**Crawling brick fly: product brief**

**What and for whom**
- A small toy fly, built from interlocking bricks, that crawls across a table by vibration.
- For children of 8 and over who already own our bricks. They want a model that moves, can be posed and can be rebuilt.
- Sold as a kit, 50,000 a year. It is a cheap product, and cost matters at every piece.

**Must fit our brick system**
- Pitch 8.0 mm; bricks 7.8 mm square and 9.6 mm high; plates 3.2 mm thick.
- Studs 4.8 mm across and 1.7 mm high. Side studs are centred 5.6 mm above a brick's underside. Hollow studs take our 3.18 mm bar 0.6 mm deep.
- Our plants already hold these fits to 0.01 mm.

**Performance**
- Crawls head first on a smooth table at 20 mm/s or more. It need not steer.
- Rated 1.5 V and 0.075 W, with 1 hour of running per battery.
- Six legs, a proboscis and two wings that a child sets by hand. They keep their setting while it runs.
- A child starts and stops it with a finger, without taking anything off.
- The child can see what makes it move.

**Size and mass**
- Standing ready to run: at most 65 mm long, 50 mm wide and 40 mm high.
- At most 12 g with its battery.

**Safety and use**
- Dry rooms only.
- Electric toy rules (IEC 62115). A battery small enough to swallow may be reached only with a tool, and the fastener stays with its door.
- The battery's housing stays shut and on the toy under a 90 N pull.
- Apart from the powered part, the fly comes apart by hand into pieces that work with our other bricks.

---

## What 12 g and 1.5 V leave to work with

My first mass budget is 9 g. Adding up the pieces gives 10.6 g, so I use that for loads: a weight of 0.10 N. To lift its feet, the fly must shake with clearly more than its weight. 0.075 W at 1.5 V is 50 mA, which points to a very small motor with an off-centre weight.

The load cases are:
- **Running:** weight plus shake, shared evenly by three feet.
- **Handling:** a child pushing a foot sideways.
- **Safety:** 90 N on the battery's housing.

## A body that stands on one edge

Six legs, a proboscis, two wings and a drive all need studs. Three bricks in a row, each with a stud on every side and on top, give four rows of three studs and one at the front. The body is 3 × 9.6 = 28.8 mm long.

| Choice | Taken | Alternative | Why it loses |
|---|---|---|---|
| Body | Rolled 45°: two lower rows for legs, two upper rows for wings and drive | Standing flat | Only one row faces up, so the two wings can't stand side by side on studs of their own |
| Drive's place | On the upper ridge and behind the tail | Under the belly | The battery drum is 14.2 mm across; the belly is 13.4 mm above the floor |
| Battery | LR44, 1.85 g | AAAA, about 6.5 g | The fly would weigh 15 g |
| | | LR41, about 0.04 Ah | Under an hour at 50 mA |
| Housing | Two halves closing from the sides | One piece pressed on | The upper stud rows stand 90° apart, so a rigid piece can't go onto both |

Two more of the same brick stand on the front upper studs in a V. They carry the eyes and wings, so one mould serves five places.

## Shaking hard enough

The motor is a bought 4 × 6 mm cylinder type lying along the body. Its tungsten weight has an unbalance of 0.23 g mm.

- At 10,000 rpm: 0.23×10⁻⁶ kg m × (1047 rad/s)² = 0.25 N, or 2.4 times the fly's weight.
- At the battery's end, about 7,700 rpm: 0.15 N, still 1.4 times.
- Starting: gravity on the weight asks 0.0023 mN m; the motor stalls at 0.05 mN m.

The drive is direct. The motor's own bushes carry the shake, and the weight has 0.4 mm of room in its hood.

Vibration alone has no direction. The user rakes the legs toward the tail, so the feet slip more easily one way than the other.

## Joints that hold by friction

Each leg, and the proboscis, is a domed base that turns on its stud, with a lever hinged in it 4 mm above the brick. The lever is 14 mm from pivot to ball.

Weight plus shake is 0.36 N, or 0.12 N on each of three feet. At the full 14 mm arm that is 1.7 mN m. With upright legs, the rear hinges may see peaks of about 3.5 mN m.

| Axis | Needs | Has |
|---|---|---|
| Base on stud | 1.7 mN m | About 16 mN m, estimated |
| Lever in base | 1.7 mN m, with peaks of 3.5 mN m | 2 × 11 N (estimated) × 0.25 × 0.53 mm ≈ 3 mN m |
| Wing on stud | 0.9 g × 34 m/s² × 14 mm ≈ 0.4 mN m | Stud grip, to be tested |

Three ribs in the base grip the stud with 0.05 mm of interference. The lever's two pips are 0.06 mm longer than the room between their bearings, so the cheeks of the slot keep pressing on them.

If a child pushes a ball sideways, the base should let go first. It pulls off at an estimated 7 N, so prying takes 7 × 3.3 / 18 = 1.3 N at the ball. The 1.6 mm rod yields at about 0.40 mm³ × 65 MPa / 11.9 mm = 2.2 N.

## A battery that only a screwdriver frees

The cell stands on edge in a drum behind the tail. Its lid has a tongue under a lip on the left and an M1.6 screw on the right. The screw's thread draws back into a collar, and the lid's own thread then keeps it by its neck.

The screw head and the ear round it offer the best grip, above the insert. Still, the lid shuts in a cell that a child can swallow, so it must stand 90 N at its middle too. Between tongue and screw that bends it with 90 × 6.9 × 9.1 / 16 ≈ 350 N mm. Across its 14.2 mm, a lid 1 mm thick would see 150 MPa, and ABS yields at about 40 MPa. At 2.5 mm it sees 24 MPa. The tongue takes 51 N of the pull, so the lip over it is 1.6 mm thick.

The housing's halves have claws under the four free upper studs. Each half can leave only toward its own side, and solvent cement between the halves prevents that. This keeps the second and third body bricks, but the front one would pull off them by hand. So it is cemented to the second: 90 N on about 32 mm² of rim is 2.8 MPa. The drum's axis lies 4 mm above the body's, so this pull also bends the joint: 90 × 4 / 42 mm³ = 8.6 MPa more, or 11.4 MPa in all. At the screw head, 9.1 mm to the side, the same pull makes 2.8 + 90 × 9.1 / 42 ≈ 22 MPa at the rim's side corner, which the cement has yet to show it can hold. A pull across the drum, 23 mm behind the joint, bends it far more: 90 × 23 / 42 mm³ ≈ 49 MPa at the rim's corners, more than ABS stands. The price is that the motor can't be replaced and all three body bricks stay with the powered part.

One leaf spring presses on the cell's side and one on its pole. Two ribs stop the cell 0.15 mm beyond its seat, so a thumb can't overbend the pole's leaf.

## Switch and wires

A bought 8.5 × 3.7 mm slide switch lies across the back. Its knob stands 0.8 mm proud in a flared slot, and the wings leave about 13.5 mm between them for a finger.

Three 0.4 mm leads join contacts, switch and motor inside the housing. None crosses a joint. The link from plus contact to switch has a loop of slack, so the switch can be held aside while the contacts are fixed. The cell's resistance of about 4 Ω holds a short to 0.4 A, so there is no fuse.

## Materials and processes

The kit has 26 mouldings, or 1.3 million a year, and stud fits that need 0.01 mm. That settles on injection moulding.

| Piece | Material | Process | What it asks of the shape |
|---|---|---|---|
| Brick ×5 | ABS | Injection moulding | Slides for the side studs' bores; 0.9 mm stud walls |
| Eye ×2 | ABS | Injection moulding | Straight draw; gate in a dimple |
| Wings, left and right | ABS | Injection moulding | Two moulds, as the slant is handed |
| Lever base ×7 | ABS | Injection moulding | Slot open upward, pip grooves open downward |
| Lever ×7 | Acetal | Injection moulding | Parted lengthwise |
| Drive case, cover, cell lid | Clear ABS | Injection moulding | Halves part on the middle plane; the weight is seen turning |
| Two contacts | Phosphor bronze, nickel plated | Stamping | 0.25 mm strip, inside bends of 0.75 mm |
| Motor, cell, switch, screw, insert | – | Bought | – |

ABS gives the bricks their grip. Acetal slides well against it in the hinges.

## Putting it together

1. Stack the three body bricks, with solvent cement between the front one and the second.
2. Solder motor, switch and contacts together. Stake the contacts in the case, slide in the switch and glue the motor.
3. Set the insert in the cover. Close both halves over the studs and cement them.
4. Snap the levers into their bases and press these on.
5. Add head bricks, eyes and wings.
6. Insert the cell, minus first, then the lid and screw.
7. Set all six feet on a flat plate and rake the legs.

A new cell needs one screw and moves no wire or wing.

## Against the brief

| Target | Verdict |
|---|---|
| 65 × 50 × 40 mm | Met: 58 × 40.4 × 33.6 mm; 60 mm long with the proboscis straight |
| 12 g | Met by estimate: 10.6 g |
| 1.5 V, 0.075 W | Met: 1.5 V × 50 mA |
| 1 hour | To be tested. 0.12 Ah / 50 mA is 2.4 h on paper; at this drain I expect about 1 h |
| 20 mm/s, head first | To be tested; I expect 30 mm/s or more with raked legs |
| Settings hold | Missed with upright legs, whose rear hinges can give way; otherwise to be tested |
| Finger switch, visible drive | Met: the knob stands 0.8 mm proud, slides 2 mm and has about 13.5 mm between the wings; the weight turns under clear ABS |
| Tool-only battery, captive screw | Met by layout: a cross-recess screw shuts the lid, and its 1.1 mm neck runs in the lid's M1.6 thread |
| Rest of IEC 62115 | Not shown: heating with the motor blocked and with the cell shorted must be measured, and markings and warnings settled, before release |
| Dry rooms only | Met: they ask for no seal, and the housing has none; the instructions must say so |
| 90 N pull | Missed on paper for a pull across the drum, which puts about 49 MPa on the front brick's joint; otherwise to be tested. Along the body, staying on the toy rests on the cement between the front brick and the second, at 11.4 MPa for a pull on the drum's axis and about 22 MPa for one at the screw head. Staying shut rests on the cemented halves, the insert and the lid, which sees 24 MPa |
| Brick system, comes apart by hand | Sizes met as drawn: pitch 8.0 mm, bricks 7.8 × 7.8 × 9.6 mm, plates 3.2 mm, studs 4.8 × 1.7 mm, side studs at 5.6 mm, stud mouths 3.2 mm wide and 0.6 mm deep for the bar. Outside the powered part nothing is cemented; the pull that parts the pieces is still to be measured against a child's hand |
| Low cost | Not costed; nine moulds and two dies are the main outlay, and the cost per kit must be worked out before release |

Weak spots:
- With upright legs, the peaks of about 3.5 mN m at the rear hinges are above their friction. The fly then sinks on its tail, so the legs must be raked before it runs. The pips must become thicker, for friction well above 3.5 mN m, while the slot's ends still stop the rod, and be tried with upright legs; the levers will then be stiffer to pose. Longer pips would soon bend the cheeks for good as they snap in.
- A foot 0.05 mm out of plane can make the fly turn sharply. It needs trimming by hand.
- The wings have the longest overhang, and their grip on a single stud is still to be tested.
- Only sums speak for the lid and the cemented front brick so far. The lid needs a pull test of 90 N at its middle and another at its screw head, and the front brick one of 90 N along the body, at the screw head, and one across the drum. For the pull across, its joint must first be made stronger against bending.

To the buyer: the model that follows doesn't yet have the firmer hinges or a front joint that stands a pull across the drum, and its lid is still untested. All three hold up the fly's release: the hinges let a child pose the legs freely, and the other two guard the battery.

design.py (build123d, millimetres) builds the pieces and their assembly, and ends with product, the parts list, where each made piece names the folder of its shop programs. Its other words: bodies: what moves as one, the first standing still; joins: how the copies of a body hold; joints: a tree, each at 0 in the pose drawn; flexible: thin and springy; stops: copies that meet at the end of a range; cables: drawn only; order: each copy with the way it comes from, and how far; show: about six seconds of the product at work; set: formed after fitting; yearly: how many are made in a year; spec: the ratings, loads, sizes and flows of such a product; drives: what moves each axis.

FILE: design.py
"""Toy-brick fly that crawls by vibration. The head is at -x, the fly's left side at -y."""

import math

from build123d import *


# Brick system standard: the studs' outsides, the sockets and the tubes mate with it
PITCH = 8
WIDTH = 7.8
BRICK_H = 9.6
PLATE_H = 3.2
STUD_D = 4.8
STUD_H = 1.7
STUD_MOUTH = 3.2
STUD_MOUTH_DEPTH = 0.6  # the system's 3.18 bar goes in this far
STUD_BORE = 3  # 3.2 all through would leave less than the 0.9 wall that fills
STUD_EDGE = 0.2  # rounding that leads a stud into its socket
SIDE_STUD_Z = 5.6
CLUTCH = 0.05  # a socket is this much tighter than its stud, which asks for moulds that hold 0.01
SOCKET = STUD_D - CLUTCH
SOCKET_DEPTH = 1.8
ROOF = 1.2  # top wall of bricks and plates
LEAD_IN = 0.3  # chamfer of sockets and seats
EDGE = 0.1
DRAFT = 1
SPINE_BRICKS = 3
ROLL = 45  # the spine stands on one edge

# Eye: round plate 1 x 1
SKIRT_D = 6.6
FLANGE_H = 1.1
STUD_CORE_D = 2.6  # hollow under a solid stud
DIMPLE = (1, 0.15)  # across and deep, for the gate in the middle of the stud

# Wing: wedge plate 2 x 4
WING_STUDS = 4
WING_L = (WING_STUDS - 1) * PITCH + WIDTH
WING_SWEEP = math.degrees(math.atan2(PITCH, WING_L))
NOTCH_W = STUD_D
TUBE_D = PITCH * math.sqrt(2) - SOCKET  # touches the four studs round it

# Lever and its base
BASE_D = 6.6
SKIRT_H = 1.3
DOME_H = 6.1
DOME_SHOULDER = (2.7, 4.4)  # radius and height where the flank turns into the crown
PIVOT_Z = 4
SLOT_W = 1.8
SLOT_CORNER = 0.2
SLOT_RAMP = 8  # degrees: above their bearings the cheeks lead the pips in
HUB_D = 4.2
HUB_T = 1.65
HUB_PLAY = 0.3  # round the hub
HUB_WINDOW = 2.8  # in the slot's floor, so that this ends in no feather edge
PIP_D = 1.6
PIP_PLAY = 0.1
PIP_WAY_DEPTH = 0.06  # a cheek springs back from 0.1, pinch included
PINCH = 0.06  # the pips spread the cheeks by this much: 11 N, and 3 N mm of friction in the hinge
BASE_SOCKET = 4.85  # clear of the stud, which only the ribs touch
RIBS = 3
RIB_R = 1
RIB_CLUTCH = CLUTCH  # across the ribs: a base grips its stud as surely as a brick does
ROD_D = 1.6
BALL_D = 2.7
LEVER_L = 14  # pivot to the ball's centre
LEVER_SWING = 90  # each way from the stud's axis

LEG_DROP = 14  # down from the stud's axis
PROBOSCIS_DROP = 31
SPINE_Z = (WIDTH / 2 + PIVOT_Z) * math.cos(math.radians(ROLL)) + LEVER_L * math.cos(math.radians(ROLL - LEG_DROP)) + BALL_D / 2

# The drive lies on the spine's ridge and behind its tail. Its x runs from the spine's front face, its z from the spine's axis.
TAIL_X = SPINE_BRICKS * BRICK_H
CLAW_XS = [(k + 1) * BRICK_H - SIDE_STUD_Z for k in range(1, SPINE_BRICKS)]  # the free studs

# Cylinder vibration motor 4 x 6, on the middle plane
MOTOR_D = 4
MOTOR_L = 6
BUSH = (1.8, 0.3)  # nose of the front bush: across, high
SHAFT_D = 0.7
WEIGHT_R = 1.9
WEIGHT_L = 3
WEIGHT_GAP = 1.3
TERMINAL = (0.6, 0.2)  # in the end cap: across, high
TERMINAL_Y = 0.7
MOTOR_RPM = 10000
MOTOR_X = 13.8  # the can's front face
MOTOR_Z = 7.8
MOTOR_END_PLAY = 0.2  # between the can and the cover's stop

# Alkaline button cell LR44, at its largest size to IEC 60086
CELL_D = 11.6
CELL_H = 5.4
CELL_CAN_H = 4.9
CELL_SEAL_D = 9.9
CELL_POLE_D = 8.8
CELL_X = 30.8  # the minus pole, which faces forward
CELL_Z = 4
CELL_PLAY = 0.2  # all round; the plus contact pushes the cell to the right by as much

# Slide switch 8.5 x 3.7, across the fly's back
SWITCH_L = 8.5
SWITCH_W = 3.7
SWITCH_H = 3.5
SWITCH_KNOB = (2, 1.5, 2)
SWITCH_TRAVEL = 2
SWITCH_PIN_PITCH = 2.5
SWITCH_PINS = (0.4, 2, 2)  # as cropped; the first is unused
SWITCH_X = 26.8
SWITCH_Y = -2.5  # its pins hang beside the ridge
SWITCH_Z = 6.6

# Drive case and its cover, which part at the middle plane
WALL = 1.1
PLAY = 0.1
CEMENT = 0.05  # gap in the lap, and across the motor's seat
LAP = 0.6  # of the case's lip in the cover
NOSE_X = 8
WEIGHT_PLAY = 0.4
HOOD_R = WEIGHT_R + WEIGHT_PLAY + WALL
SKIRT_Z = 2.8  # the hood's sides end on the spine with a land
SEAT_Z = 5.8  # what lies above passes over the studs
SEAT_GAP = 2.6  # between the seat's lower lips, and beside the can's stop
LIP_T = 0.9  # before the can's front face
CLAW_D = 6.8
CLAW_H = SOCKET_DEPTH + 1
CHAMBER_R = CELL_D / 2 + CELL_PLAY
DRUM_R = CHAMBER_R + WALL
CELL_STOP = 0.15  # before the pole, so that a thumb can't overbend the minus contact
LID_X = CELL_X + CELL_H
SEAT_L = MOTOR_L + MOTOR_END_PLAY
BAY_X = MOTOR_X + SEAT_L  # the bay on the left holds switch, contacts and leads
BAY_DEPTH = 7.7
BAY_Z = (2.3, 7.8, 10.2)  # its floor, the top of the contacts' band, its ceiling
POCKET_X = SWITCH_X - SWITCH_W / 2 - PLAY  # the switch lies between a rib and the drum
POCKET_L = SWITCH_L + 2 * PLAY  # the halves seat on each other, not on the switch
RIB_X = POCKET_X - 1.2
LEDGE = 0.7  # under the switch
KNOB_FLARE = 30  # degrees: the knob's slot opens for a fingernail
BARRIER = (0.7, 0.6)  # between the two contacts: thick, high
PEG_D = 1.1  # staked over each contact
PEG_HEAD_D = 2
PEG_HEAD_H = 0.5

# Cell lid: a tongue on the left, a captive screw on the right
LID_T = 2.5  # 90 N at its middle asks 24 MPa of it
LID_LIP = 1.6  # over the tongue, which takes 51 N of that pull
LID_EDGE = CHAMBER_R + PLAY  # from its middle to the tongue's root
EAR_Y = 9.1
EAR_D = 4.6
COLLAR_D = 3.7
COLLAR_BORE = 1.9
COLLAR_L = 2  # the screw's thread draws back into it, and the lid's own thread keeps the screw by its neck
INSERT_D = 2.6  # heat-set insert M1.6 x 2.5
INSERT_L = 2.5
INSERT_X = LID_X - COLLAR_L

# Captive screw M1.6 x 6.5
SCREW_D = 1.6
SCREW_PITCH = 0.35
SCREW_L = 6.5
SCREW_HEAD_D = 3.2
SCREW_HEAD_H = 1.3
NECK_D = 1.1
NECK_L = LID_T + COLLAR_L

# Contacts: two leaf springs, each about the hole in its foot
LEAF_T = 0.25
LEAF_W = 2.2
LEAF_HOLE = 1.2
LEAF_BEND_R = 3 * LEAF_T
LEAF_MIDDLE_R = LEAF_BEND_R + LEAF_T / 2
PLUS_PEG = (24.4, BAY_Z[0] + PLAY + LEAF_W / 2)  # x, z
PLUS_TAG = 3.6  # before the hole, for the lead
PLUS_ROOT = 1.9  # behind the hole, where the arm bends up
PLUS_RISE = 15
PLUS_TIP = (2, 50)  # turned away again behind the crest: long, degrees
PLUS_FREE = 5
MINUS_PEG = (28, BAY_Z[1] - 2 * PLAY - LEAF_W / 2)
MINUS_TAG = 2.3
MINUS_ROOT = 1  # where it turns square toward the middle
MINUS_POST = 0.3  # straight between that corner and the arm
MINUS_RISE = 6
MINUS_TIP = (0.8, 20)
MINUS_FREE = 8  # 1.1 mm at the crest: 0.8 N on the pole, and 0.5 N on the standard's shortest cell

# Stranded leads
WIRE_D = 0.4
LOOP_X, LOOP_Y, LOOP_Z = 21.8, -7, 6  # middle of the link's slack, which lets the switch lie outside while the contacts are staked
LOOP_R = 1.3

LEFT, RIGHT = -1, 1
UP = (Align.CENTER, Align.CENTER, Align.MIN)
DOWN = (Align.CENTER, Align.CENTER, Align.MAX)


def stud(diameter=STUD_D):
    with BuildPart() as part:
        Cylinder(diameter / 2, STUD_H, align=UP)
        fillet(part.edges().sort_by(Axis.Z)[-1], STUD_EDGE)
    return part.part


def round_socket(depth=SOCKET_DEPTH):
    """The room for one stud, with its lead-in."""
    with BuildPart() as room:
        Cylinder(SOCKET / 2, depth, align=UP)
        Cone(SOCKET / 2 + LEAD_IN / 2, SOCKET / 2, LEAD_IN, align=UP)
    return room.part


def ribbed_socket():
    """The room for a stud that is to turn in it: thin ribs, each with a lead-in, bear on the stud"""
    with BuildPart() as room:
        Cylinder(BASE_SOCKET / 2, SOCKET_DEPTH, align=UP)
        Cone(BASE_SOCKET / 2 + EDGE, BASE_SOCKET / 2, LEAD_IN, align=UP)
        with Locations((0, 0, 2 * LEAD_IN)):
            with PolarLocations((STUD_D - RIB_CLUTCH) / 2 + RIB_R, RIBS, 90):
                Cone(RIB_R - EDGE, RIB_R, LEAD_IN, align=DOWN, mode=Mode.SUBTRACT)
                Cylinder(RIB_R, SOCKET_DEPTH, align=UP, mode=Mode.SUBTRACT)
    return room.part


def brick_room():
    """The square hollow of a brick: a lead-in, a straight seat for a stud, then draft."""
    with BuildPart() as room:
        Box(SOCKET, SOCKET, SOCKET_DEPTH, align=UP)
        extrude(room.faces().sort_by(Axis.Z)[-1], BRICK_H - ROOF - SOCKET_DEPTH, taper=DRAFT)
        with BuildSketch():
            Rectangle(SOCKET + LEAD_IN, SOCKET + LEAD_IN)
        with BuildSketch(Plane.XY.offset(LEAD_IN)):
            Rectangle(SOCKET, SOCKET)
        loft()
    return room.part


def side_studs():
    return [Rot(0, 0, turn) * Pos(WIDTH / 2, 0, SIDE_STUD_Z) * Rot(0, 90, 0) for turn in range(0, 360, 90)]


def make_brick():
    with BuildPart() as brick:
        Box(WIDTH, WIDTH, BRICK_H, align=UP)
        fillet(brick.edges().filter_by_position(Axis.Z, EDGE, BRICK_H), EDGE)
        with Locations(Pos(0, 0, BRICK_H), *side_studs()):
            add(stud())
            with Locations((0, 0, STUD_H)):
                CounterBoreHole(STUD_BORE / 2, STUD_MOUTH / 2, STUD_MOUTH_DEPTH, STUD_H + WIDTH / 4)
        add(brick_room(), mode=Mode.SUBTRACT)
    return brick.part


def make_eye():
    with BuildPart() as eye:
        Cylinder(SKIRT_D / 2, PLATE_H, align=UP)
        with Locations((0, 0, PLATE_H)):
            Cylinder(WIDTH / 2, FLANGE_H, align=DOWN)
        fillet([e for e in eye.edges().filter_by(GeomType.CIRCLE) if e.radius > SKIRT_D / 2 + EDGE], EDGE)
        with Locations((0, 0, PLATE_H)):
            add(stud())
        with Locations((0, 0, PLATE_H + STUD_H)):
            Hole(DIMPLE[0] / 2, DIMPLE[1])
        add(round_socket(PLATE_H - ROOF), mode=Mode.SUBTRACT)
        Cylinder(STUD_CORE_D / 2, PLATE_H + STUD_H - ROOF, align=UP, mode=Mode.SUBTRACT)
    return eye.part


def wing_outline():
    """The first stud is on the origin; the slanted edge lies toward +y."""
    front, rear = -WIDTH / 2, WING_L - WIDTH / 2
    with BuildSketch() as outline:
        Polygon((front, -WIDTH / 2), (rear, -WIDTH / 2), (rear, WIDTH / 2 + PITCH), (front, WIDTH / 2), align=None)
        fillet(outline.vertices(), EDGE)
    return outline.sketch


def wing_hollow():
    """The underside: walls and tubes that grip studs, and notches in the slanted edge."""
    tubes = [((k - 0.5) * PITCH, PITCH / 2) for k in range(1, WING_STUDS)]
    notches = [Location((k * PITCH, PITCH), 90 + WING_SWEEP) for k in range(1, WING_STUDS)]
    with BuildSketch() as hollow:
        add(wing_outline())
        offset(amount=-(WIDTH - SOCKET) / 2, kind=Kind.INTERSECTION)
        with Locations(*tubes):
            Circle(TUBE_D / 2, mode=Mode.SUBTRACT)
        with Locations(*tubes[1:]):
            Circle(SOCKET / 2)
        with Locations(*notches):
            SlotCenterPoint((STUD_D / 2, 0), (0, 0), NOTCH_W)
        add(wing_outline(), mode=Mode.INTERSECT)
    return hollow.sketch


def make_right_wing():
    with BuildPart() as wing:
        extrude(wing_outline(), PLATE_H, dir=(0, 0, 1))
        fillet(wing.edges().group_by(Axis.Z)[-1], EDGE / 2)
        extrude(wing_hollow(), PLATE_H - ROOF, dir=(0, 0, 1), mode=Mode.SUBTRACT)
        add(round_socket(LEAD_IN), mode=Mode.SUBTRACT)
        with GridLocations(PITCH, 0, WING_STUDS, 1, align=(Align.MIN, Align.CENTER)):
            with Locations((0, 0, PLATE_H)):
                add(stud())
            Cylinder(STUD_CORE_D / 2, PLATE_H + STUD_H - ROOF, align=UP, mode=Mode.SUBTRACT)
    return wing.part


def make_left_wing():
    with BuildPart() as wing:
        add(mirror(make_right_wing(), Plane.XZ, mode=Mode.PRIVATE))
    return wing.part


def pip_ways():
    """A groove up the inside of each cheek, whose round end is the bearing of a pip, and the window under the hub"""
    with BuildPart() as ways:
        with BuildSketch(Plane.YZ):
            with Locations((0, PIVOT_Z / 2)):
                Rectangle(PIP_D + PIP_PLAY, PIVOT_Z)
            with Locations((0, PIVOT_Z)):
                Circle((PIP_D + PIP_PLAY) / 2)
        extrude(amount=SLOT_W / 2 + PIP_WAY_DEPTH, both=True)
        Box(SLOT_W, HUB_WINDOW, SOCKET_DEPTH + ROOF, align=UP)
    return ways.part


def lever_slot():
    """The slot across the dome: its ends stop the rod, and its round floor cradles the hub."""
    with BuildPart() as slot:
        with BuildSketch(Plane.YZ):
            with Locations((0, PIVOT_Z - ROD_D / 2)):
                Rectangle(2 * BASE_D, DOME_H, align=(Align.CENTER, Align.MIN))
            with Locations((0, PIVOT_Z)):
                Circle((HUB_D + HUB_PLAY) / 2)
        extrude(amount=SLOT_W / 2, both=True)
        fillet([e for side in slot.faces().filter_by(Axis.X) for e in side.edges() if e.center().Z < PIVOT_Z], SLOT_CORNER)
        with BuildSketch(Plane.XY.offset(PIVOT_Z + PIP_D / 2 + 2 * PIP_PLAY)):
            Rectangle(SLOT_W, 2 * BASE_D)
        extrude(amount=DOME_H - PIVOT_Z, taper=-SLOT_RAMP)
    return slot.part


def make_lever_base():
    with BuildPart() as base:
        with BuildSketch(Plane.XZ):
            with BuildLine():
                skirt = Polyline((0, DOME_H), (0, 0), (BASE_D / 2, 0), (BASE_D / 2, SKIRT_H))
                flank = TangentArc(skirt @ 1, DOME_SHOULDER, tangent=(0, 1))
                TangentArc(flank @ 1, skirt @ 0, tangent=flank % 1)
            make_face()
        revolve(axis=Axis.Z)
        add(ribbed_socket(), mode=Mode.SUBTRACT)
        add(lever_slot(), mode=Mode.SUBTRACT)
        add(pip_ways(), mode=Mode.SUBTRACT)
    return base.part


def make_lever():
    """The pivot is the x axis; the rod points to +z."""
    with BuildPart() as lever:
        Cylinder(HUB_D / 2, HUB_T, rotation=(0, 90, 0))
        chamfer(lever.edges().filter_by(GeomType.CIRCLE), EDGE)
        Cylinder(PIP_D / 2, SLOT_W + 2 * PIP_WAY_DEPTH + PINCH, rotation=(0, 90, 0))
        chamfer([e for e in lever.edges().filter_by(GeomType.CIRCLE) if abs(e.arc_center.X) > SLOT_W / 2], EDGE / 2)
        Cylinder(ROD_D / 2, LEVER_L, align=UP)
        with Locations((0, 0, LEVER_L)):
            Sphere(BALL_D / 2)
    return lever.part


def across(x):
    """The plane of a section of the drive, in y and z."""
    return Plane.YZ.offset(x)


def beside(y=0):
    """The plane of a side view of the drive, in x and z. It faces left."""
    return Plane.XZ.offset(-y)


def span(u0, u1, v0, v1):
    """A rectangle between the given sides."""
    with BuildSketch() as patch:
        with Locations((u0, v0)):
            Rectangle(u1 - u0, v1 - v0, align=(Align.MIN, Align.MIN))
    return patch.sketch


def arch(radius, legs):
    """A half round above the origin, on straight legs."""
    with BuildSketch() as shape:
        Circle(radius)
        split(bisect_by=Plane.ZX)
        Rectangle(2 * radius, legs, align=(Align.CENTER, Align.MAX))
    return shape.sketch


def claws(diameter, height):
    """One at each free stud: round below the stud and straight toward the ridge, so that it closes on it from the side."""
    feet = [Pos(x, 0, 0) * Rot(-side * ROLL, 0, 0) * Pos(0, 0, WIDTH / 2) * Rot(0, 0, 90 - 90 * side) for x in CLAW_XS for side in (LEFT, RIGHT)]
    with BuildPart() as blocks:
        with BuildSketch(*feet):
            add(arch(diameter / 2, STUD_D / 2 + PLAY))
        extrude(amount=height)
    return blocks.part


def drum(radius, front):
    """A cylinder round the cell, whose front face has draft to both sides."""
    lean = DRUM_R * math.tan(math.radians(DRAFT))
    with BuildPart() as cylinder:
        with BuildSketch(across(front)):
            with Locations((0, CELL_Z)):
                Circle(radius)
        extrude(amount=LID_X - front)
        with BuildSketch(Plane.XY.offset(CELL_Z)):
            Polygon((front, 0), (front + lean, DRUM_R), (front - WALL, DRUM_R), (front - WALL, -DRUM_R), (front + lean, -DRUM_R), align=None)
        extrude(amount=2 * DRUM_R, both=True, mode=Mode.SUBTRACT)
    return cylinder.part


def lap(outer, inner=0):
    """Strips along the inside of the hood and the drum, where they part: so far into the wall, and so far into the room."""
    roof = MOTOR_Z + HOOD_R - WALL
    with BuildSketch() as strip:
        add(span(NOSE_X + WALL, MOTOR_X - LIP_T, roof - inner, roof + outer))
        add(span(CELL_X, LID_X - WALL / 2, CELL_Z + CHAMBER_R - inner, CELL_Z + CHAMBER_R + outer))
        add(span(CELL_X, LID_X - WALL / 2, CELL_Z - CHAMBER_R - outer, CELL_Z - CHAMBER_R + inner))
    return strip.sketch


def drive_outside():
    """Bay, hood over the motor, claws, drum round the cell, and the ear for the lid's screw."""
    floor, band, ceiling = BAY_Z
    with BuildPart() as outside:
        for front, rear, top, depth in ((RIB_X, TAIL_X, ceiling, SWITCH_L / 2 - SWITCH_Y), (BAY_X - WALL, LID_X + LID_T + PLAY + LID_LIP - WALL, band, BAY_DEPTH)):
            with BuildPart() as bay:
                with BuildSketch(beside()):
                    add(span(front, rear + WALL, floor - WALL, top + WALL))
                extrude(amount=depth + WALL, taper=DRAFT / 2)
                fillet([e for e in bay.edges() if e.center().Y < -WALL], WALL / 2)
        with BuildSketch(across(LID_X)):  # only the lip for the lid's tongue stands behind the drum
            add(span(-LID_EDGE - PLAY, 0, 0, ceiling))
        extrude(amount=CELL_H, mode=Mode.SUBTRACT)
        with BuildSketch(across(RIB_X)) as shoulder:  # over the switch's right end
            add(span(0, SWITCH_Y + SWITCH_L / 2 + WALL, SWITCH_Z, ceiling + WALL))
            fillet(shoulder.vertices().group_by(Axis.X)[-1].sort_by(Axis.Y)[-1], WALL)
        extrude(amount=TAIL_X + WALL - RIB_X)
        with BuildSketch(across(NOSE_X)):
            with Locations((0, MOTOR_Z)):
                add(arch(HOOD_R, MOTOR_Z - SKIRT_Z))
        extrude(amount=TAIL_X + WALL - NOSE_X)
        add(claws(CLAW_D, CLAW_H))
        add(drum(DRUM_R, TAIL_X))
        with BuildSketch(across(INSERT_X)):
            with Locations((EAR_Y, CELL_Z)):
                add(arch(EAR_D / 2, EAR_D), rotation=-90)
        extrude(amount=-INSERT_L - WALL)
    return outside.part


def drive_room():
    """All that the case leaves free: for the spine with its studs, the motor, the switch, the contacts and the cell."""
    floor, band, ceiling = BAY_Z
    switch_end = SWITCH_Y + POCKET_L / 2
    with BuildPart() as room:
        with BuildSketch(across(NOSE_X + WALL)):  # under the hood
            with Locations((0, MOTOR_Z)):
                add(arch(HOOD_R - WALL, MOTOR_Z - floor))
        extrude(amount=POCKET_X - WALL / 2 - NOSE_X - WALL)
        with BuildSketch(across(POCKET_X - WALL / 2)):  # round and under the switch's right end
            add(span(0, HOOD_R - WALL, floor, SEAT_Z))
            add(span(0, switch_end, SWITCH_Z, ceiling))
            add(span(0, switch_end - LEDGE, SEAT_Z, SWITCH_Z))
        extrude(amount=TAIL_X - POCKET_X + WALL / 2)
        with BuildSketch(beside()):  # its pocket
            add(span(POCKET_X - WALL / 2, TAIL_X, SEAT_Z, ceiling))
        extrude(amount=POCKET_L / 2 - SWITCH_Y, taper=DRAFT / 2)
        add(drum(CHAMBER_R, TAIL_X + WALL))
        with Locations(Pos(LID_X, 0, CELL_Z) * Rot(0, 90, 0)):
            Cone(CHAMBER_R, CHAMBER_R + LEAD_IN / 2, LEAD_IN, align=DOWN)
        for side in (LEFT, RIGHT):  # two ribs stop the cell
            with BuildSketch(beside(side * BAY_DEPTH)):
                add(span(TAIL_X + WALL / 2, CELL_X - CELL_STOP, floor - WALL, floor + PLAY))
                add(span(TAIL_X + WALL / 2, CELL_X - CELL_STOP, band - PLAY, band + WALL))
            extrude(amount=side * BAY_DEPTH, taper=DRAFT / 2, mode=Mode.SUBTRACT)
        with BuildSketch(beside()):  # band of the contacts, which ends under the lip
            add(span(BAY_X, LID_X + LID_T + PLAY, floor, band))
        extrude(amount=BAY_DEPTH, taper=DRAFT / 2)
        with BuildSketch(across(MOTOR_X - LIP_T)):  # the motor's lip and seat
            add(span(-HOOD_R, HOOD_R, SEAT_Z, MOTOR_Z + HOOD_R))
        extrude(amount=LIP_T + SEAT_L, mode=Mode.SUBTRACT)
        with BuildSketch(across(MOTOR_X)):
            with Locations((0, MOTOR_Z)):
                Circle((MOTOR_D + CEMENT) / 2)
                Rectangle(SEAT_GAP, MOTOR_Z - SEAT_Z, align=(Align.CENTER, Align.MAX))
        extrude(amount=SEAT_L)
        with BuildSketch(across(MOTOR_X)):
            with Locations((0, MOTOR_Z)):
                Circle(BUSH[0] / 2 + 2 * PLAY)
        extrude(amount=-LIP_T)
        with BuildSketch(across(BAY_X)):  # stop behind the can
            add(span(SEAT_GAP / 2, HOOD_R, SEAT_Z, ceiling))
        extrude(amount=WALL, mode=Mode.SUBTRACT)
        for root in (-BAY_DEPTH, HOOD_R):  # rib and ledge for the switch
            with BuildSketch(beside(root)):
                add(span(RIB_X, POCKET_X, SEAT_Z, ceiling + WALL))
                add(span(POCKET_X, POCKET_X + LEDGE, SEAT_Z, SWITCH_Z))
            extrude(amount=root, taper=DRAFT / 2, mode=Mode.SUBTRACT)
        with BuildSketch(beside(-BAY_DEPTH)):
            with Locations((MINUS_PEG[0], (PLUS_PEG[1] + MINUS_PEG[1]) / 2)):
                Rectangle(2 * MINUS_TAG, BARRIER[0])
        extrude(amount=-BARRIER[1], mode=Mode.SUBTRACT)
        with BuildSketch(Plane.XY.offset(ceiling - PLAY)):  # slot for the knob, open to the parting
            with Locations((SWITCH_X, SWITCH_Y)):
                Rectangle(SWITCH_KNOB[1] + 2 * LEAD_IN, -2 * SWITCH_Y)
        extrude(amount=WALL + 2 * PLAY, taper=-KNOB_FLARE)
        with BuildSketch(beside()):  # rebate for the case's lip
            add(lap(WALL / 2, WALL / 2))
        extrude(amount=-LAP - PLAY)
        with BuildSketch(across(0)):  # spine
            Rectangle(WIDTH, WIDTH, rotation=ROLL)
        extrude(amount=TAIL_X)
        add(claws(SOCKET, SOCKET_DEPTH))
    return room.part


def make_drive_case(peg_length=None):
    """The left half. With peg_length it is the moulding before its pegs are staked."""
    with BuildPart() as case:
        add(drive_outside())
        add(drive_room(), mode=Mode.SUBTRACT)
        split(bisect_by=beside(), keep=Keep.TOP)
        with BuildSketch(beside()):
            add(lap(WALL / 2 - CEMENT / 2))
        extrude(amount=-LAP, taper=DRAFT)
        with Locations(*[Pos(x, -BAY_DEPTH, z) * Rot(-90, 0, 0) for x, z in (PLUS_PEG, MINUS_PEG)]):
            Cylinder(PEG_D / 2, peg_length or LEAF_T, align=UP)
            if not peg_length:
                with Locations((0, 0, LEAF_T)):
                    Cylinder(PEG_HEAD_D / 2, PEG_HEAD_H, align=UP)
    return case.part


def make_drive_cover():
    """The right half."""
    with BuildPart() as cover:
        add(drive_outside())
        add(drive_room(), mode=Mode.SUBTRACT)
        split(bisect_by=beside(), keep=Keep.BOTTOM)
        with Locations(Pos(INSERT_X, EAR_Y, CELL_Z) * Rot(0, 90, 0)):
            CounterSinkHole(INSERT_D / 2, (INSERT_D + LEAD_IN) / 2, INSERT_L + WALL, 60)
    return cover.part


def make_cell_lid(thread_d=SCREW_D):
    """The face on the cell is z = 0; y points to the screw, and x down. With thread_d it is the moulding before it is tapped."""
    floor, band, _ = BAY_Z
    with BuildPart() as lid:
        with BuildSketch() as outline:
            Circle(DRUM_R)
            split(bisect_by=Plane.ZX.offset(-LID_EDGE))
            add(span(CELL_Z - band + 2 * PLAY, CELL_Z - floor - 2 * PLAY, PLAY - BAY_DEPTH, 0))
            with Locations((0, EAR_Y)):
                add(arch(EAR_D / 2, EAR_D))
            fillet([v for v in outline.vertices() if 0 < v.Y < DRUM_R], WALL)
        extrude(amount=LID_T)
        chamfer(lid.faces().sort_by(Axis.Y)[0].edges().sort_by(Axis.Z)[-1], LEAD_IN)
        with Locations((0, EAR_Y, 0)):
            Cylinder(COLLAR_D / 2, COLLAR_L, align=DOWN)
            Cylinder(COLLAR_BORE / 2, COLLAR_L, align=DOWN, mode=Mode.SUBTRACT)
        with Locations((0, EAR_Y, LID_T)):
            Hole(thread_d / 2)
    return lid.part


def leaf_arm(height, rise):
    """Length of a sloping arm whose bends at root and crest carry it to this height above its root."""
    angle = math.radians(rise)
    return (height - 2 * LEAF_MIDDLE_R * (1 - math.cos(angle))) / math.sin(angle)


# From the hole to the tip: each straight, and the bend that follows it
PLUS_RUN = [(PLUS_ROOT, PLUS_RISE), (leaf_arm(BAY_DEPTH + CELL_PLAY - CELL_D / 2 - LEAF_T, PLUS_RISE), -PLUS_TIP[1]), (PLUS_TIP[0], 0)]
MINUS_RUN = [(MINUS_ROOT, 90), (MINUS_POST, -MINUS_RISE),
             (leaf_arm(CELL_X - MINUS_PEG[0] - MINUS_ROOT - LEAF_BEND_R - LEAF_T, MINUS_RISE), MINUS_TIP[1]), (MINUS_TIP[0], 0)]


def leaf(tag, run):
    """The foot lies on z = 0, with its tag toward -y."""
    with BuildPart() as strip:
        with BuildLine(Plane.YZ) as path:
            end, heading = Line((-tag, LEAF_T / 2), (0, LEAF_T / 2)) @ 1, 0
            for length, bend in run:
                straight = PolarLine(end, length, heading)
                if bend:
                    end, heading = JernArc(straight @ 1, straight % 1, LEAF_MIDDLE_R, bend) @ 1, heading + bend
        with BuildSketch(Plane.XZ.offset(tag)):
            with Locations((0, LEAF_T / 2)):
                Rectangle(LEAF_W, LEAF_T)
        sweep(path=path.line)
        Hole(LEAF_HOLE / 2, LEAF_T)
    return strip.part


def make_plus_contact():
    with BuildPart() as contact:
        add(leaf(PLUS_TAG, PLUS_RUN))
    return contact.part


def make_minus_contact():
    with BuildPart() as contact:
        add(leaf(MINUS_TAG, MINUS_RUN))
    return contact.part


def make_motor_can():
    """The front face is on z = 0 and the shaft points to +z."""
    with BuildPart() as can:
        Cylinder(MOTOR_D / 2, MOTOR_L, align=DOWN)
        fillet(can.edges().filter_by(GeomType.CIRCLE), 0.2)
        Cylinder(BUSH[0] / 2, BUSH[1], align=UP)
        with Locations((0, 0, BUSH[1])):
            Hole(SHAFT_D / 2 + 0.03, MOTOR_L - 1)
        with Locations((0, 0, -MOTOR_L)):
            with GridLocations(0, 2 * TERMINAL_Y, 1, 2):
                Cylinder(TERMINAL[0] / 2, TERMINAL[1], align=DOWN)
    return can.part


def make_motor_rotor():
    """Shaft with its tungsten weight, which hangs toward +x."""
    with BuildPart() as rotor:
        with BuildSketch(Plane.XY.offset(WEIGHT_GAP)):
            Circle(WEIGHT_R)
            split(bisect_by=Plane.YZ)
            Circle(SHAFT_D)
        extrude(amount=WEIGHT_L)
        with Locations((0, 0, WEIGHT_GAP)):
            Cylinder(SHAFT_D / 2, MOTOR_L - 1, align=DOWN)
    return rotor.part


def make_cell():
    """The can is plus, and its face is on z = 0. A seal parts it from the minus pole on top."""
    with BuildPart() as cell:
        Cylinder(CELL_D / 2, CELL_CAN_H, align=UP)
        fillet(cell.edges().filter_by(GeomType.CIRCLE), 0.4)
        with BuildSketch(Plane.XY.offset(CELL_CAN_H)):
            Circle(CELL_SEAL_D / 2)
        extrude(amount=-0.2, mode=Mode.SUBTRACT)
        Cylinder(CELL_POLE_D / 2, CELL_H, align=UP)
        fillet(cell.edges().sort_by(Axis.Z)[-1], 0.15)
    return cell.part


def make_switch_body():
    """The pins stand down from z = 0; the knob slides along x."""
    with BuildPart() as body:
        Box(SWITCH_L - 0.4, SWITCH_W - 0.4, SWITCH_H, align=UP)
        with Locations((0, 0, SWITCH_H)):
            Box(SWITCH_L, SWITCH_W, SWITCH_H - 0.8, align=DOWN)  # steel frame
            Box(SWITCH_KNOB[0] + SWITCH_TRAVEL, SWITCH_KNOB[1] + 0.2, 1, align=DOWN, mode=Mode.SUBTRACT)
        for k, length in enumerate(SWITCH_PINS):
            with Locations(((k - 1) * SWITCH_PIN_PITCH, 0)):
                Box(0.6, 0.4, length, align=DOWN)
    return body.part


def make_switch_knob():
    with BuildPart() as knob:
        with Locations((-SWITCH_TRAVEL / 2, 0, SWITCH_H - 0.95)):
            Box(*SWITCH_KNOB[:2], SWITCH_KNOB[2] + 0.95, align=UP)
    return knob.part


def make_lid_screw():
    with BuildPart() as screw:
        with Locations((0, 0, -NECK_L)):
            Cylinder(SCREW_D / 2, SCREW_L - NECK_L, align=DOWN)
        chamfer(screw.edges().sort_by(Axis.Z)[0], 0.2)
        Cylinder(NECK_D / 2, NECK_L, align=DOWN)
        Cylinder(SCREW_HEAD_D / 2, SCREW_HEAD_H, align=UP)
        fillet(screw.edges().sort_by(Axis.Z)[-1], 0.6)
        with Locations((0, 0, SCREW_HEAD_H)):
            with PolarLocations(0, 2, angular_range=180):  # cross recess
                Box(1.7, 0.4, 0.75, align=DOWN, mode=Mode.SUBTRACT)
    return screw.part


def make_insert():
    with BuildPart() as insert:
        Cylinder(INSERT_D / 2, INSERT_L, align=DOWN)
        Hole(SCREW_D / 2)
    return insert.part


# Places
def on_spine(brick, side, up):
    """The foot of a side stud of the spine: z along the stud, x toward the tail."""
    return Pos((brick + 1) * BRICK_H - SIDE_STUD_Z, 0, SPINE_Z) * Rot(-side * (ROLL if up else 180 - ROLL), 0, 0) * Pos(0, 0, WIDTH / 2)


spine = [Pos((k + 1) * BRICK_H, 0, SPINE_Z) * Rot(0, -90, 0) * Rot(0, 0, ROLL) for k in range(SPINE_BRICKS)]
heads = [on_spine(0, side, True) for side in (LEFT, RIGHT)]
eyes = [head * Pos(-WIDTH / 2, 0, SIDE_STUD_Z) * Rot(0, -90, 0) for head in heads]
wings = [head * Pos(0, 0, BRICK_H) for head in heads]

# Every base is turned so that a positive angle lifts its lever
bases = [on_spine(k, side, False) * Rot(0, 0, 90 - 90 * side) for side in (LEFT, RIGHT) for k in range(SPINE_BRICKS)]
bases.append(Pos(0, 0, SPINE_Z) * Rot(0, -90, 0) * Rot(0, 0, 90))
drops = [LEG_DROP] * 2 * SPINE_BRICKS + [PROBOSCIS_DROP]
levers = [base * Pos(0, 0, PIVOT_Z) * Rot(-drop, 0, 0) for base, drop in zip(bases, drops)]

drive = Pos(0, 0, SPINE_Z)
plus_leaf, minus_leaf = [drive * Plane((x, -BAY_DEPTH, z), x_dir=(0, 0, 1), z_dir=(0, 1, 0)).location for x, z in (PLUS_PEG, MINUS_PEG)]
motor = drive * Pos(MOTOR_X, 0, MOTOR_Z) * Rot(0, -90, 0)
rotor = motor * Rot(0, 0, 180)
switch = drive * Pos(SWITCH_X, SWITCH_Y, SWITCH_Z) * Rot(0, 0, -90)
cell = drive * Pos(LID_X, CELL_PLAY, CELL_Z) * Rot(0, -90, 0)
cell_lid = drive * Pos(LID_X, 0, CELL_Z) * Rot(0, 90, 0)

if __name__ == "__main__":
    brick, eye, lever_base, lever = make_brick(), make_eye(), make_lever_base(), make_lever()
    assembly = Compound(children=[
        *[place * brick for place in spine + heads],  # Brick
        *[place * eye for place in eyes],  # Eye
        wings[0] * make_left_wing(),  # Left wing-1
        wings[1] * make_right_wing(),  # Right wing-1
        *[place * lever_base for place in bases],  # Lever base
        *[place * lever for place in levers],  # Lever
        drive * make_drive_case(),  # Drive case-1
        drive * make_drive_cover(),  # Drive cover-1
        plus_leaf * make_plus_contact(),  # Plus contact-1
        minus_leaf * make_minus_contact(),  # Minus contact-1
        cell * make_cell(),  # Cell-1
        cell_lid * make_cell_lid(),  # Cell lid-1
        cell_lid * Pos(0, EAR_Y, -COLLAR_L) * make_insert(),  # Insert-1
        cell_lid * Pos(0, EAR_Y, LID_T) * make_lid_screw(),  # Lid screw-1
        motor * make_motor_can(),  # Motor can-1
        rotor * make_motor_rotor(),  # Motor rotor-1
        switch * make_switch_body(),  # Switch body-1
        switch * make_switch_knob(),  # Switch knob-1
    ])


def point(place, x=0, y=0, z=0):
    return [round(v, 3) for v in (place * Pos(x, y, z)).position]


def way(place, x=0, y=0, z=0):
    return [round(v, 4) for v in ((place * Pos(x, y, z)).position - place.position).normalized()]


LIMBS = [f"{side} {row} leg" for side in ("left", "right") for row in ("front", "middle", "rear")] + ["proboscis"]
MOTOR = f"vibration motor 4 x 6, coreless, with tungsten weight, 1.3 V (0.9 to 1.6 V), 50 mA, {MOTOR_RPM} rpm"
CELL = "alkaline button cell LR44, 1.5 V, 0.12 Ah"
SWITCH = "slide switch SPDT 8.5 x 3.7 with cropped pins, travel 2, lever 2, 0.5 A"

bodies = {"body": ["Brick-1"], "rotor": ["Motor rotor-1"], "knob": ["Switch knob-1"]}
joints = [
    {"name": "motor", "type": "hinge", "on": "body", "moves": "rotor", "at": point(motor), "axis": way(motor, z=1)},
    {"name": "switch", "type": "slide", "on": "body", "moves": "knob", "at": point(switch, z=SWITCH_H), "axis": way(switch, x=1),
     "range": [0, SWITCH_TRAVEL], "holds_by": ["Switch knob-1", "Switch body-1"]},
]
stops = []

# A wing turns all round on its one stud and pulls off it; the stud's clutch holds both
for name, place, head in zip(("left wing", "right wing"), wings, ("Brick-4", "Brick-5")):
    bodies[name] = [f"{name.capitalize()}-1"]
    joints.append({"name": name, "type": "turn-slide", "on": "body", "moves": name, "at": point(place), "axis": way(place, z=1),
                   "range": {"slide": [0, STUD_H + 1]}, "comes_out": True, "holds_by": [*bodies[name], head]})

# For the last degrees of their upward swing, the hinder legs need the wing turned aside
WING_ASIDE = 45
CLEAR_FIRST = {
    "left middle leg": {"left wing.turn": WING_ASIDE}, "left rear leg": {"left wing.turn": WING_ASIDE},
    "right middle leg": {"right wing.turn": -WING_ASIDE}, "right rear leg": {"right wing.turn": -WING_ASIDE},
}

# The cheeks of a base spring against the lever's pips, which keeps the setting, and the slot's ends stop the rod.
# A base turns all round on its stud; it also pulls off it, before a hand can bend the rod
for k, limb in enumerate(LIMBS):
    base_copy, lever_copy, brick_copy = f"Lever base-{k + 1}", f"Lever-{k + 1}", f"Brick-{k % SPINE_BRICKS + 1}"
    swing = [drops[k] - LEVER_SWING, drops[k] + LEVER_SWING]
    bodies |= {f"{limb} base": [base_copy], limb: [lever_copy]}
    joints += [
        {"name": f"{limb} swivel", "type": "hinge", "on": "body", "moves": f"{limb} base", "at": point(bases[k]),
         "axis": way(bases[k], z=1 if k < SPINE_BRICKS else -1), "holds_by": [base_copy, brick_copy]},
        {"name": f"{limb} hinge", "type": "hinge", "on": f"{limb} base", "moves": limb, "at": point(levers[k]),
         "axis": way(levers[k], x=1), "range": swing, "after": CLEAR_FIRST.get(limb, {}), "holds_by": [lever_copy, base_copy], "lifted": limb != "proboscis"},
    ]
    stops += [{"joint": f"{limb} hinge", "at": end, "between": [lever_copy, base_copy]} for end in swing]


def lead(colour, *route):
    """A wire in the drive's bay through (point, direction), soldered at both ends."""
    return {"d": WIRE_D, "finish": f"{colour} plastic", "through": [["body", point(drive, *at), way(drive, *along)] for at, along in route]}


TERMINAL_X = MOTOR_X + MOTOR_L + TERMINAL[1]
TAG_Y = LEAF_T + WIRE_D / 2 - BAY_DEPTH
PIN_X, PIN_Z = SWITCH_X - WIRE_D, SWITCH_Z - SWITCH_PINS[1] + WIRE_D
UNDER_RIB = SEAT_Z - 1.5 * WIRE_D

# To crawl, the legs are raked toward the tail by hand, three at a time, with the feet still on the floor
RAKE_SWIVEL, RAKE_HINGE = 45, -12.5
TRIPODS = LIMBS[0:6:2], LIMBS[1:6:2]


def rake(legs, hinge):
    return {f"{leg} {joint}": angle for leg in legs for joint, angle in (("swivel", RAKE_SWIVEL), ("hinge", hinge))}


product = {
    "name": "Brick fly brushbot",
    "yearly": 50000,
    "pieces": {
        "Brick": {"folder": "brick", "material": "ABS", "finish": "black plastic"},
        "Eye": {"folder": "eye", "material": "ABS", "finish": "#5a2fb4 plastic"},
        "Left wing": {"folder": "left_wing", "material": "ABS", "finish": "white plastic"},
        "Right wing": {"folder": "right_wing", "material": "ABS", "finish": "white plastic"},
        "Lever base": {"folder": "lever_base", "material": "ABS", "finish": "#b4bcc6 plastic"},
        "Lever": {"folder": "lever", "material": "acetal (POM)", "finish": "black plastic"},
        # The drive's housing is of the clear grade of ABS, so that the weight is seen to turn
        "Drive case": {"folder": "drive_case", "material": "ABS", "finish": "clear", "set": True},
        "Drive cover": {"folder": "drive_cover", "material": "ABS", "finish": "clear"},
        "Cell lid": {"folder": "cell_lid", "material": "ABS", "finish": "clear"},
        "Minus contact": {"folder": "minus_contact", "material": "phosphor bronze", "finish": "nickel", "flexible": True},
        "Plus contact": {"folder": "plus_contact", "material": "phosphor bronze", "finish": "nickel", "flexible": True},
        "Insert": {"bought": "INSERT M1.6x2.5"},
        "Lid screw": {"bought": "captive pan head screw M1.6 x 6.5, cross recess, neck 1.1 x 4.5", "material": "zinc steel", "finish": "zinc steel", "grams": 0.13,
                      "threads": [{"male": True, "d": SCREW_D, "pitch": SCREW_PITCH, "from": [0, 0, -NECK_L], "to": [0, 0, -SCREW_L]}]},
        "Cell": {"bought": CELL, "material": "nickel steel can with filling", "finish": "steel", "grams": 1.85},
        "Motor can": {"bought": MOTOR, "material": "steel, nickel plated", "finish": "nickel", "grams": 0.34},
        "Motor rotor": {"bought": MOTOR, "material": "tungsten alloy on a steel shaft", "finish": "steel", "grams": 0.35},
        "Switch body": {"bought": SWITCH, "material": "zinc steel", "finish": "zinc steel", "grams": 0.24},
        "Switch knob": {"bought": SWITCH, "material": "pom", "finish": "black plastic", "grams": 0.04},
    },
    "bodies": bodies,
    "joins": [
        # The front brick is cemented to the second, or the housing would pull off the toy by hand
        ["Brick-1", "Brick-2", "glue"], ["Brick-2", "Brick-3", "press"], ["Brick-4", "Brick-1", "press"], ["Brick-5", "Brick-1", "press"],
        ["Eye-1", "Brick-4", "press"], ["Eye-2", "Brick-5", "press"],
        *[[f"Lever-{k + 1}", f"Lever base-{k + 1}", "snap"] for k in range(len(LIMBS))],
        ["Drive case-1", "Drive cover-1", "glue"],
        # A drop of cyanoacrylate holds the can against its lip. The insert is pressed in hot
        ["Motor can-1", "Drive case-1", "glue"], ["Insert-1", "Drive cover-1", "press"],
        ["Drive case-1", "Minus contact-1", "stake"], ["Drive case-1", "Plus contact-1", "stake"],
    ],
    "joints": joints,
    "stops": stops,
    # The cell's 4 ohm leave the motor 1.3 V running and 1.1 V to start on. The weight, 0.23 g mm, then shakes with 2.4 times
    # the fly's weight, and still with 1.4 times at the cell's end, 1 V and 7700 rpm
    "drives": [{"joint": "motor", "by": ["Motor can-1", "Motor rotor-1"], "rated": 0.00003, "peak": 0.00005, "speed": MOTOR_RPM * 6}],
    # One rail: 1.5 V from the LR44 cell, 50 mA running and 95 mA at the start. No board, sensor, brake or encoder.
    # No fuse: the cell's own resistance holds a short to 0.4 A.
    # Cell's can > plus contact > red link > switch (start and stop, 0.5 A) > red lead > motor > blue lead > minus contact > cell's pole.
    # Motor, switch and contacts are soldered together on the bench. This loom goes into the case cold and is shut in for good;
    # the cell goes in last, through its own lid
    "cables": [
        lead("red", ((PLUS_PEG[0] - PLUS_TAG + 2 * WIRE_D, TAG_Y, PLUS_PEG[1]), (-0.6, 0.1, 1)),
             ((LOOP_X - LOOP_R, LOOP_Y, LOOP_Z), (0, 0, 1)),
             ((LOOP_X, LOOP_Y, LOOP_Z + LOOP_R), (1, 0, 0)),
             ((LOOP_X + LOOP_R, LOOP_Y, LOOP_Z), (0, 0, -1)),
             ((PLUS_PEG[0], -6.4, 4.5), (1, 0.6, -0.1)),
             ((PIN_X, SWITCH_Y - SWITCH_PIN_PITCH, PIN_Z), (1, 0.5, 0.3))),
        lead("red", ((TERMINAL_X, TERMINAL_Y, MOTOR_Z), (1, 0, -0.4)),
             ((22, -1.8, 6.8), (0.4, -1, -0.5)),
             ((RIB_X, -4, UNDER_RIB), (1, -0.4, -0.3)),
             ((PIN_X, SWITCH_Y - WIRE_D, PIN_Z), (1, 0.8, 0))),
        lead("blue", ((TERMINAL_X, -TERMINAL_Y, MOTOR_Z), (1, -0.5, -0.3)),
             ((21.2, -3.6, 6.4), (0.3, -1, -0.5)),
             ((RIB_X, -6.2, UNDER_RIB), (1, -0.4, 0)),
             ((MINUS_PEG[0] - MINUS_TAG + 2 * WIRE_D, TAG_Y, SEAT_Z), (1, -0.5, 0.6))),
    ],
    "order": [
        {"put": ["Brick-1"]},
        {"put": ["Brick-2"], "from": [1, 0, 0], "travel": 10},
        {"put": ["Brick-3"], "from": [1, 0, 0], "travel": 10},
        {"group": "case", "steps": [
            {"put": ["Drive case-1"]},
            {"put": ["Plus contact-1", "Minus contact-1"], "from": [0, 1, 0], "travel": 15},
            {"put": ["Switch body-1", "Switch knob-1"], "from": [0, 1, 0], "travel": 15},
            {"put": ["Motor can-1", "Motor rotor-1"], "from": [0, 1, 0], "travel": 10}]},
        {"put": ["@case"], "from": [0, -1, 0], "travel": 15},
        {"group": "cover", "steps": [{"put": ["Drive cover-1"]}, {"put": ["Insert-1"], "from": [1, 0, 0], "travel": 10}]},
        {"put": ["@cover"], "from": [0, 1, 0], "travel": 15},
        *[step for k, limb in enumerate(LIMBS) for step in (
            {"group": limb, "steps": [{"put": [f"Lever base-{k + 1}"]}, {"put": [f"Lever-{k + 1}"], "from": way(bases[k], z=1), "travel": 10}]},
            {"put": [f"@{limb}"], "from": way(bases[k], z=1), "travel": 10})],
        {"put": ["Brick-4"], "from": way(heads[0], z=1), "travel": 10},
        {"put": ["Brick-5"], "from": way(heads[1], z=1), "travel": 10},
        {"put": ["Eye-1", "Eye-2"], "from": [-1, 0, 0], "travel": 10},
        {"put": ["Right wing-1"], "from": way(wings[1], z=1), "travel": 10},
        {"put": ["Left wing-1"], "from": way(wings[0], z=1), "travel": 10},
        {"put": ["Cell-1"], "from": [1, 0, 0], "travel": 10},
        {"put": ["Cell lid-1"], "path": [[0, 2, 0], [10, 0, 0]]},
        {"put": ["Lid screw-1"], "from": [1, 0, 0], "travel": 10},
    ],
    "show": [
        {"move": rake(TRIPODS[0], 15) | {"proboscis hinge": 50, "left wing.turn": 18, "right wing.turn": -18}, "seconds": 0.6},
        {"move": rake(TRIPODS[0], RAKE_HINGE) | {"proboscis swivel": 60}, "seconds": 0.5},
        {"move": rake(TRIPODS[1], 15) | {"proboscis swivel": -60, "left wing.turn": 0, "right wing.turn": 0}, "seconds": 0.6},
        {"move": rake(TRIPODS[1], RAKE_HINGE) | {"proboscis swivel": 0}, "seconds": 0.5},
        {"move": {"left wing.turn": 70, "proboscis hinge": 0}, "seconds": 0.7},
        {"move": {"switch": SWITCH_TRAVEL}, "seconds": 0.4},
        {"move": {"motor": 2160}, "seconds": 1.8, "steady": True},
        {"move": {"motor": 3600, "left wing.turn": 0}, "seconds": 1.2, "steady": True},
    ],
    "spec": {"grams": 10.6, "volts": 1.5, "watts": 0.075, "run_hours": 1},
}
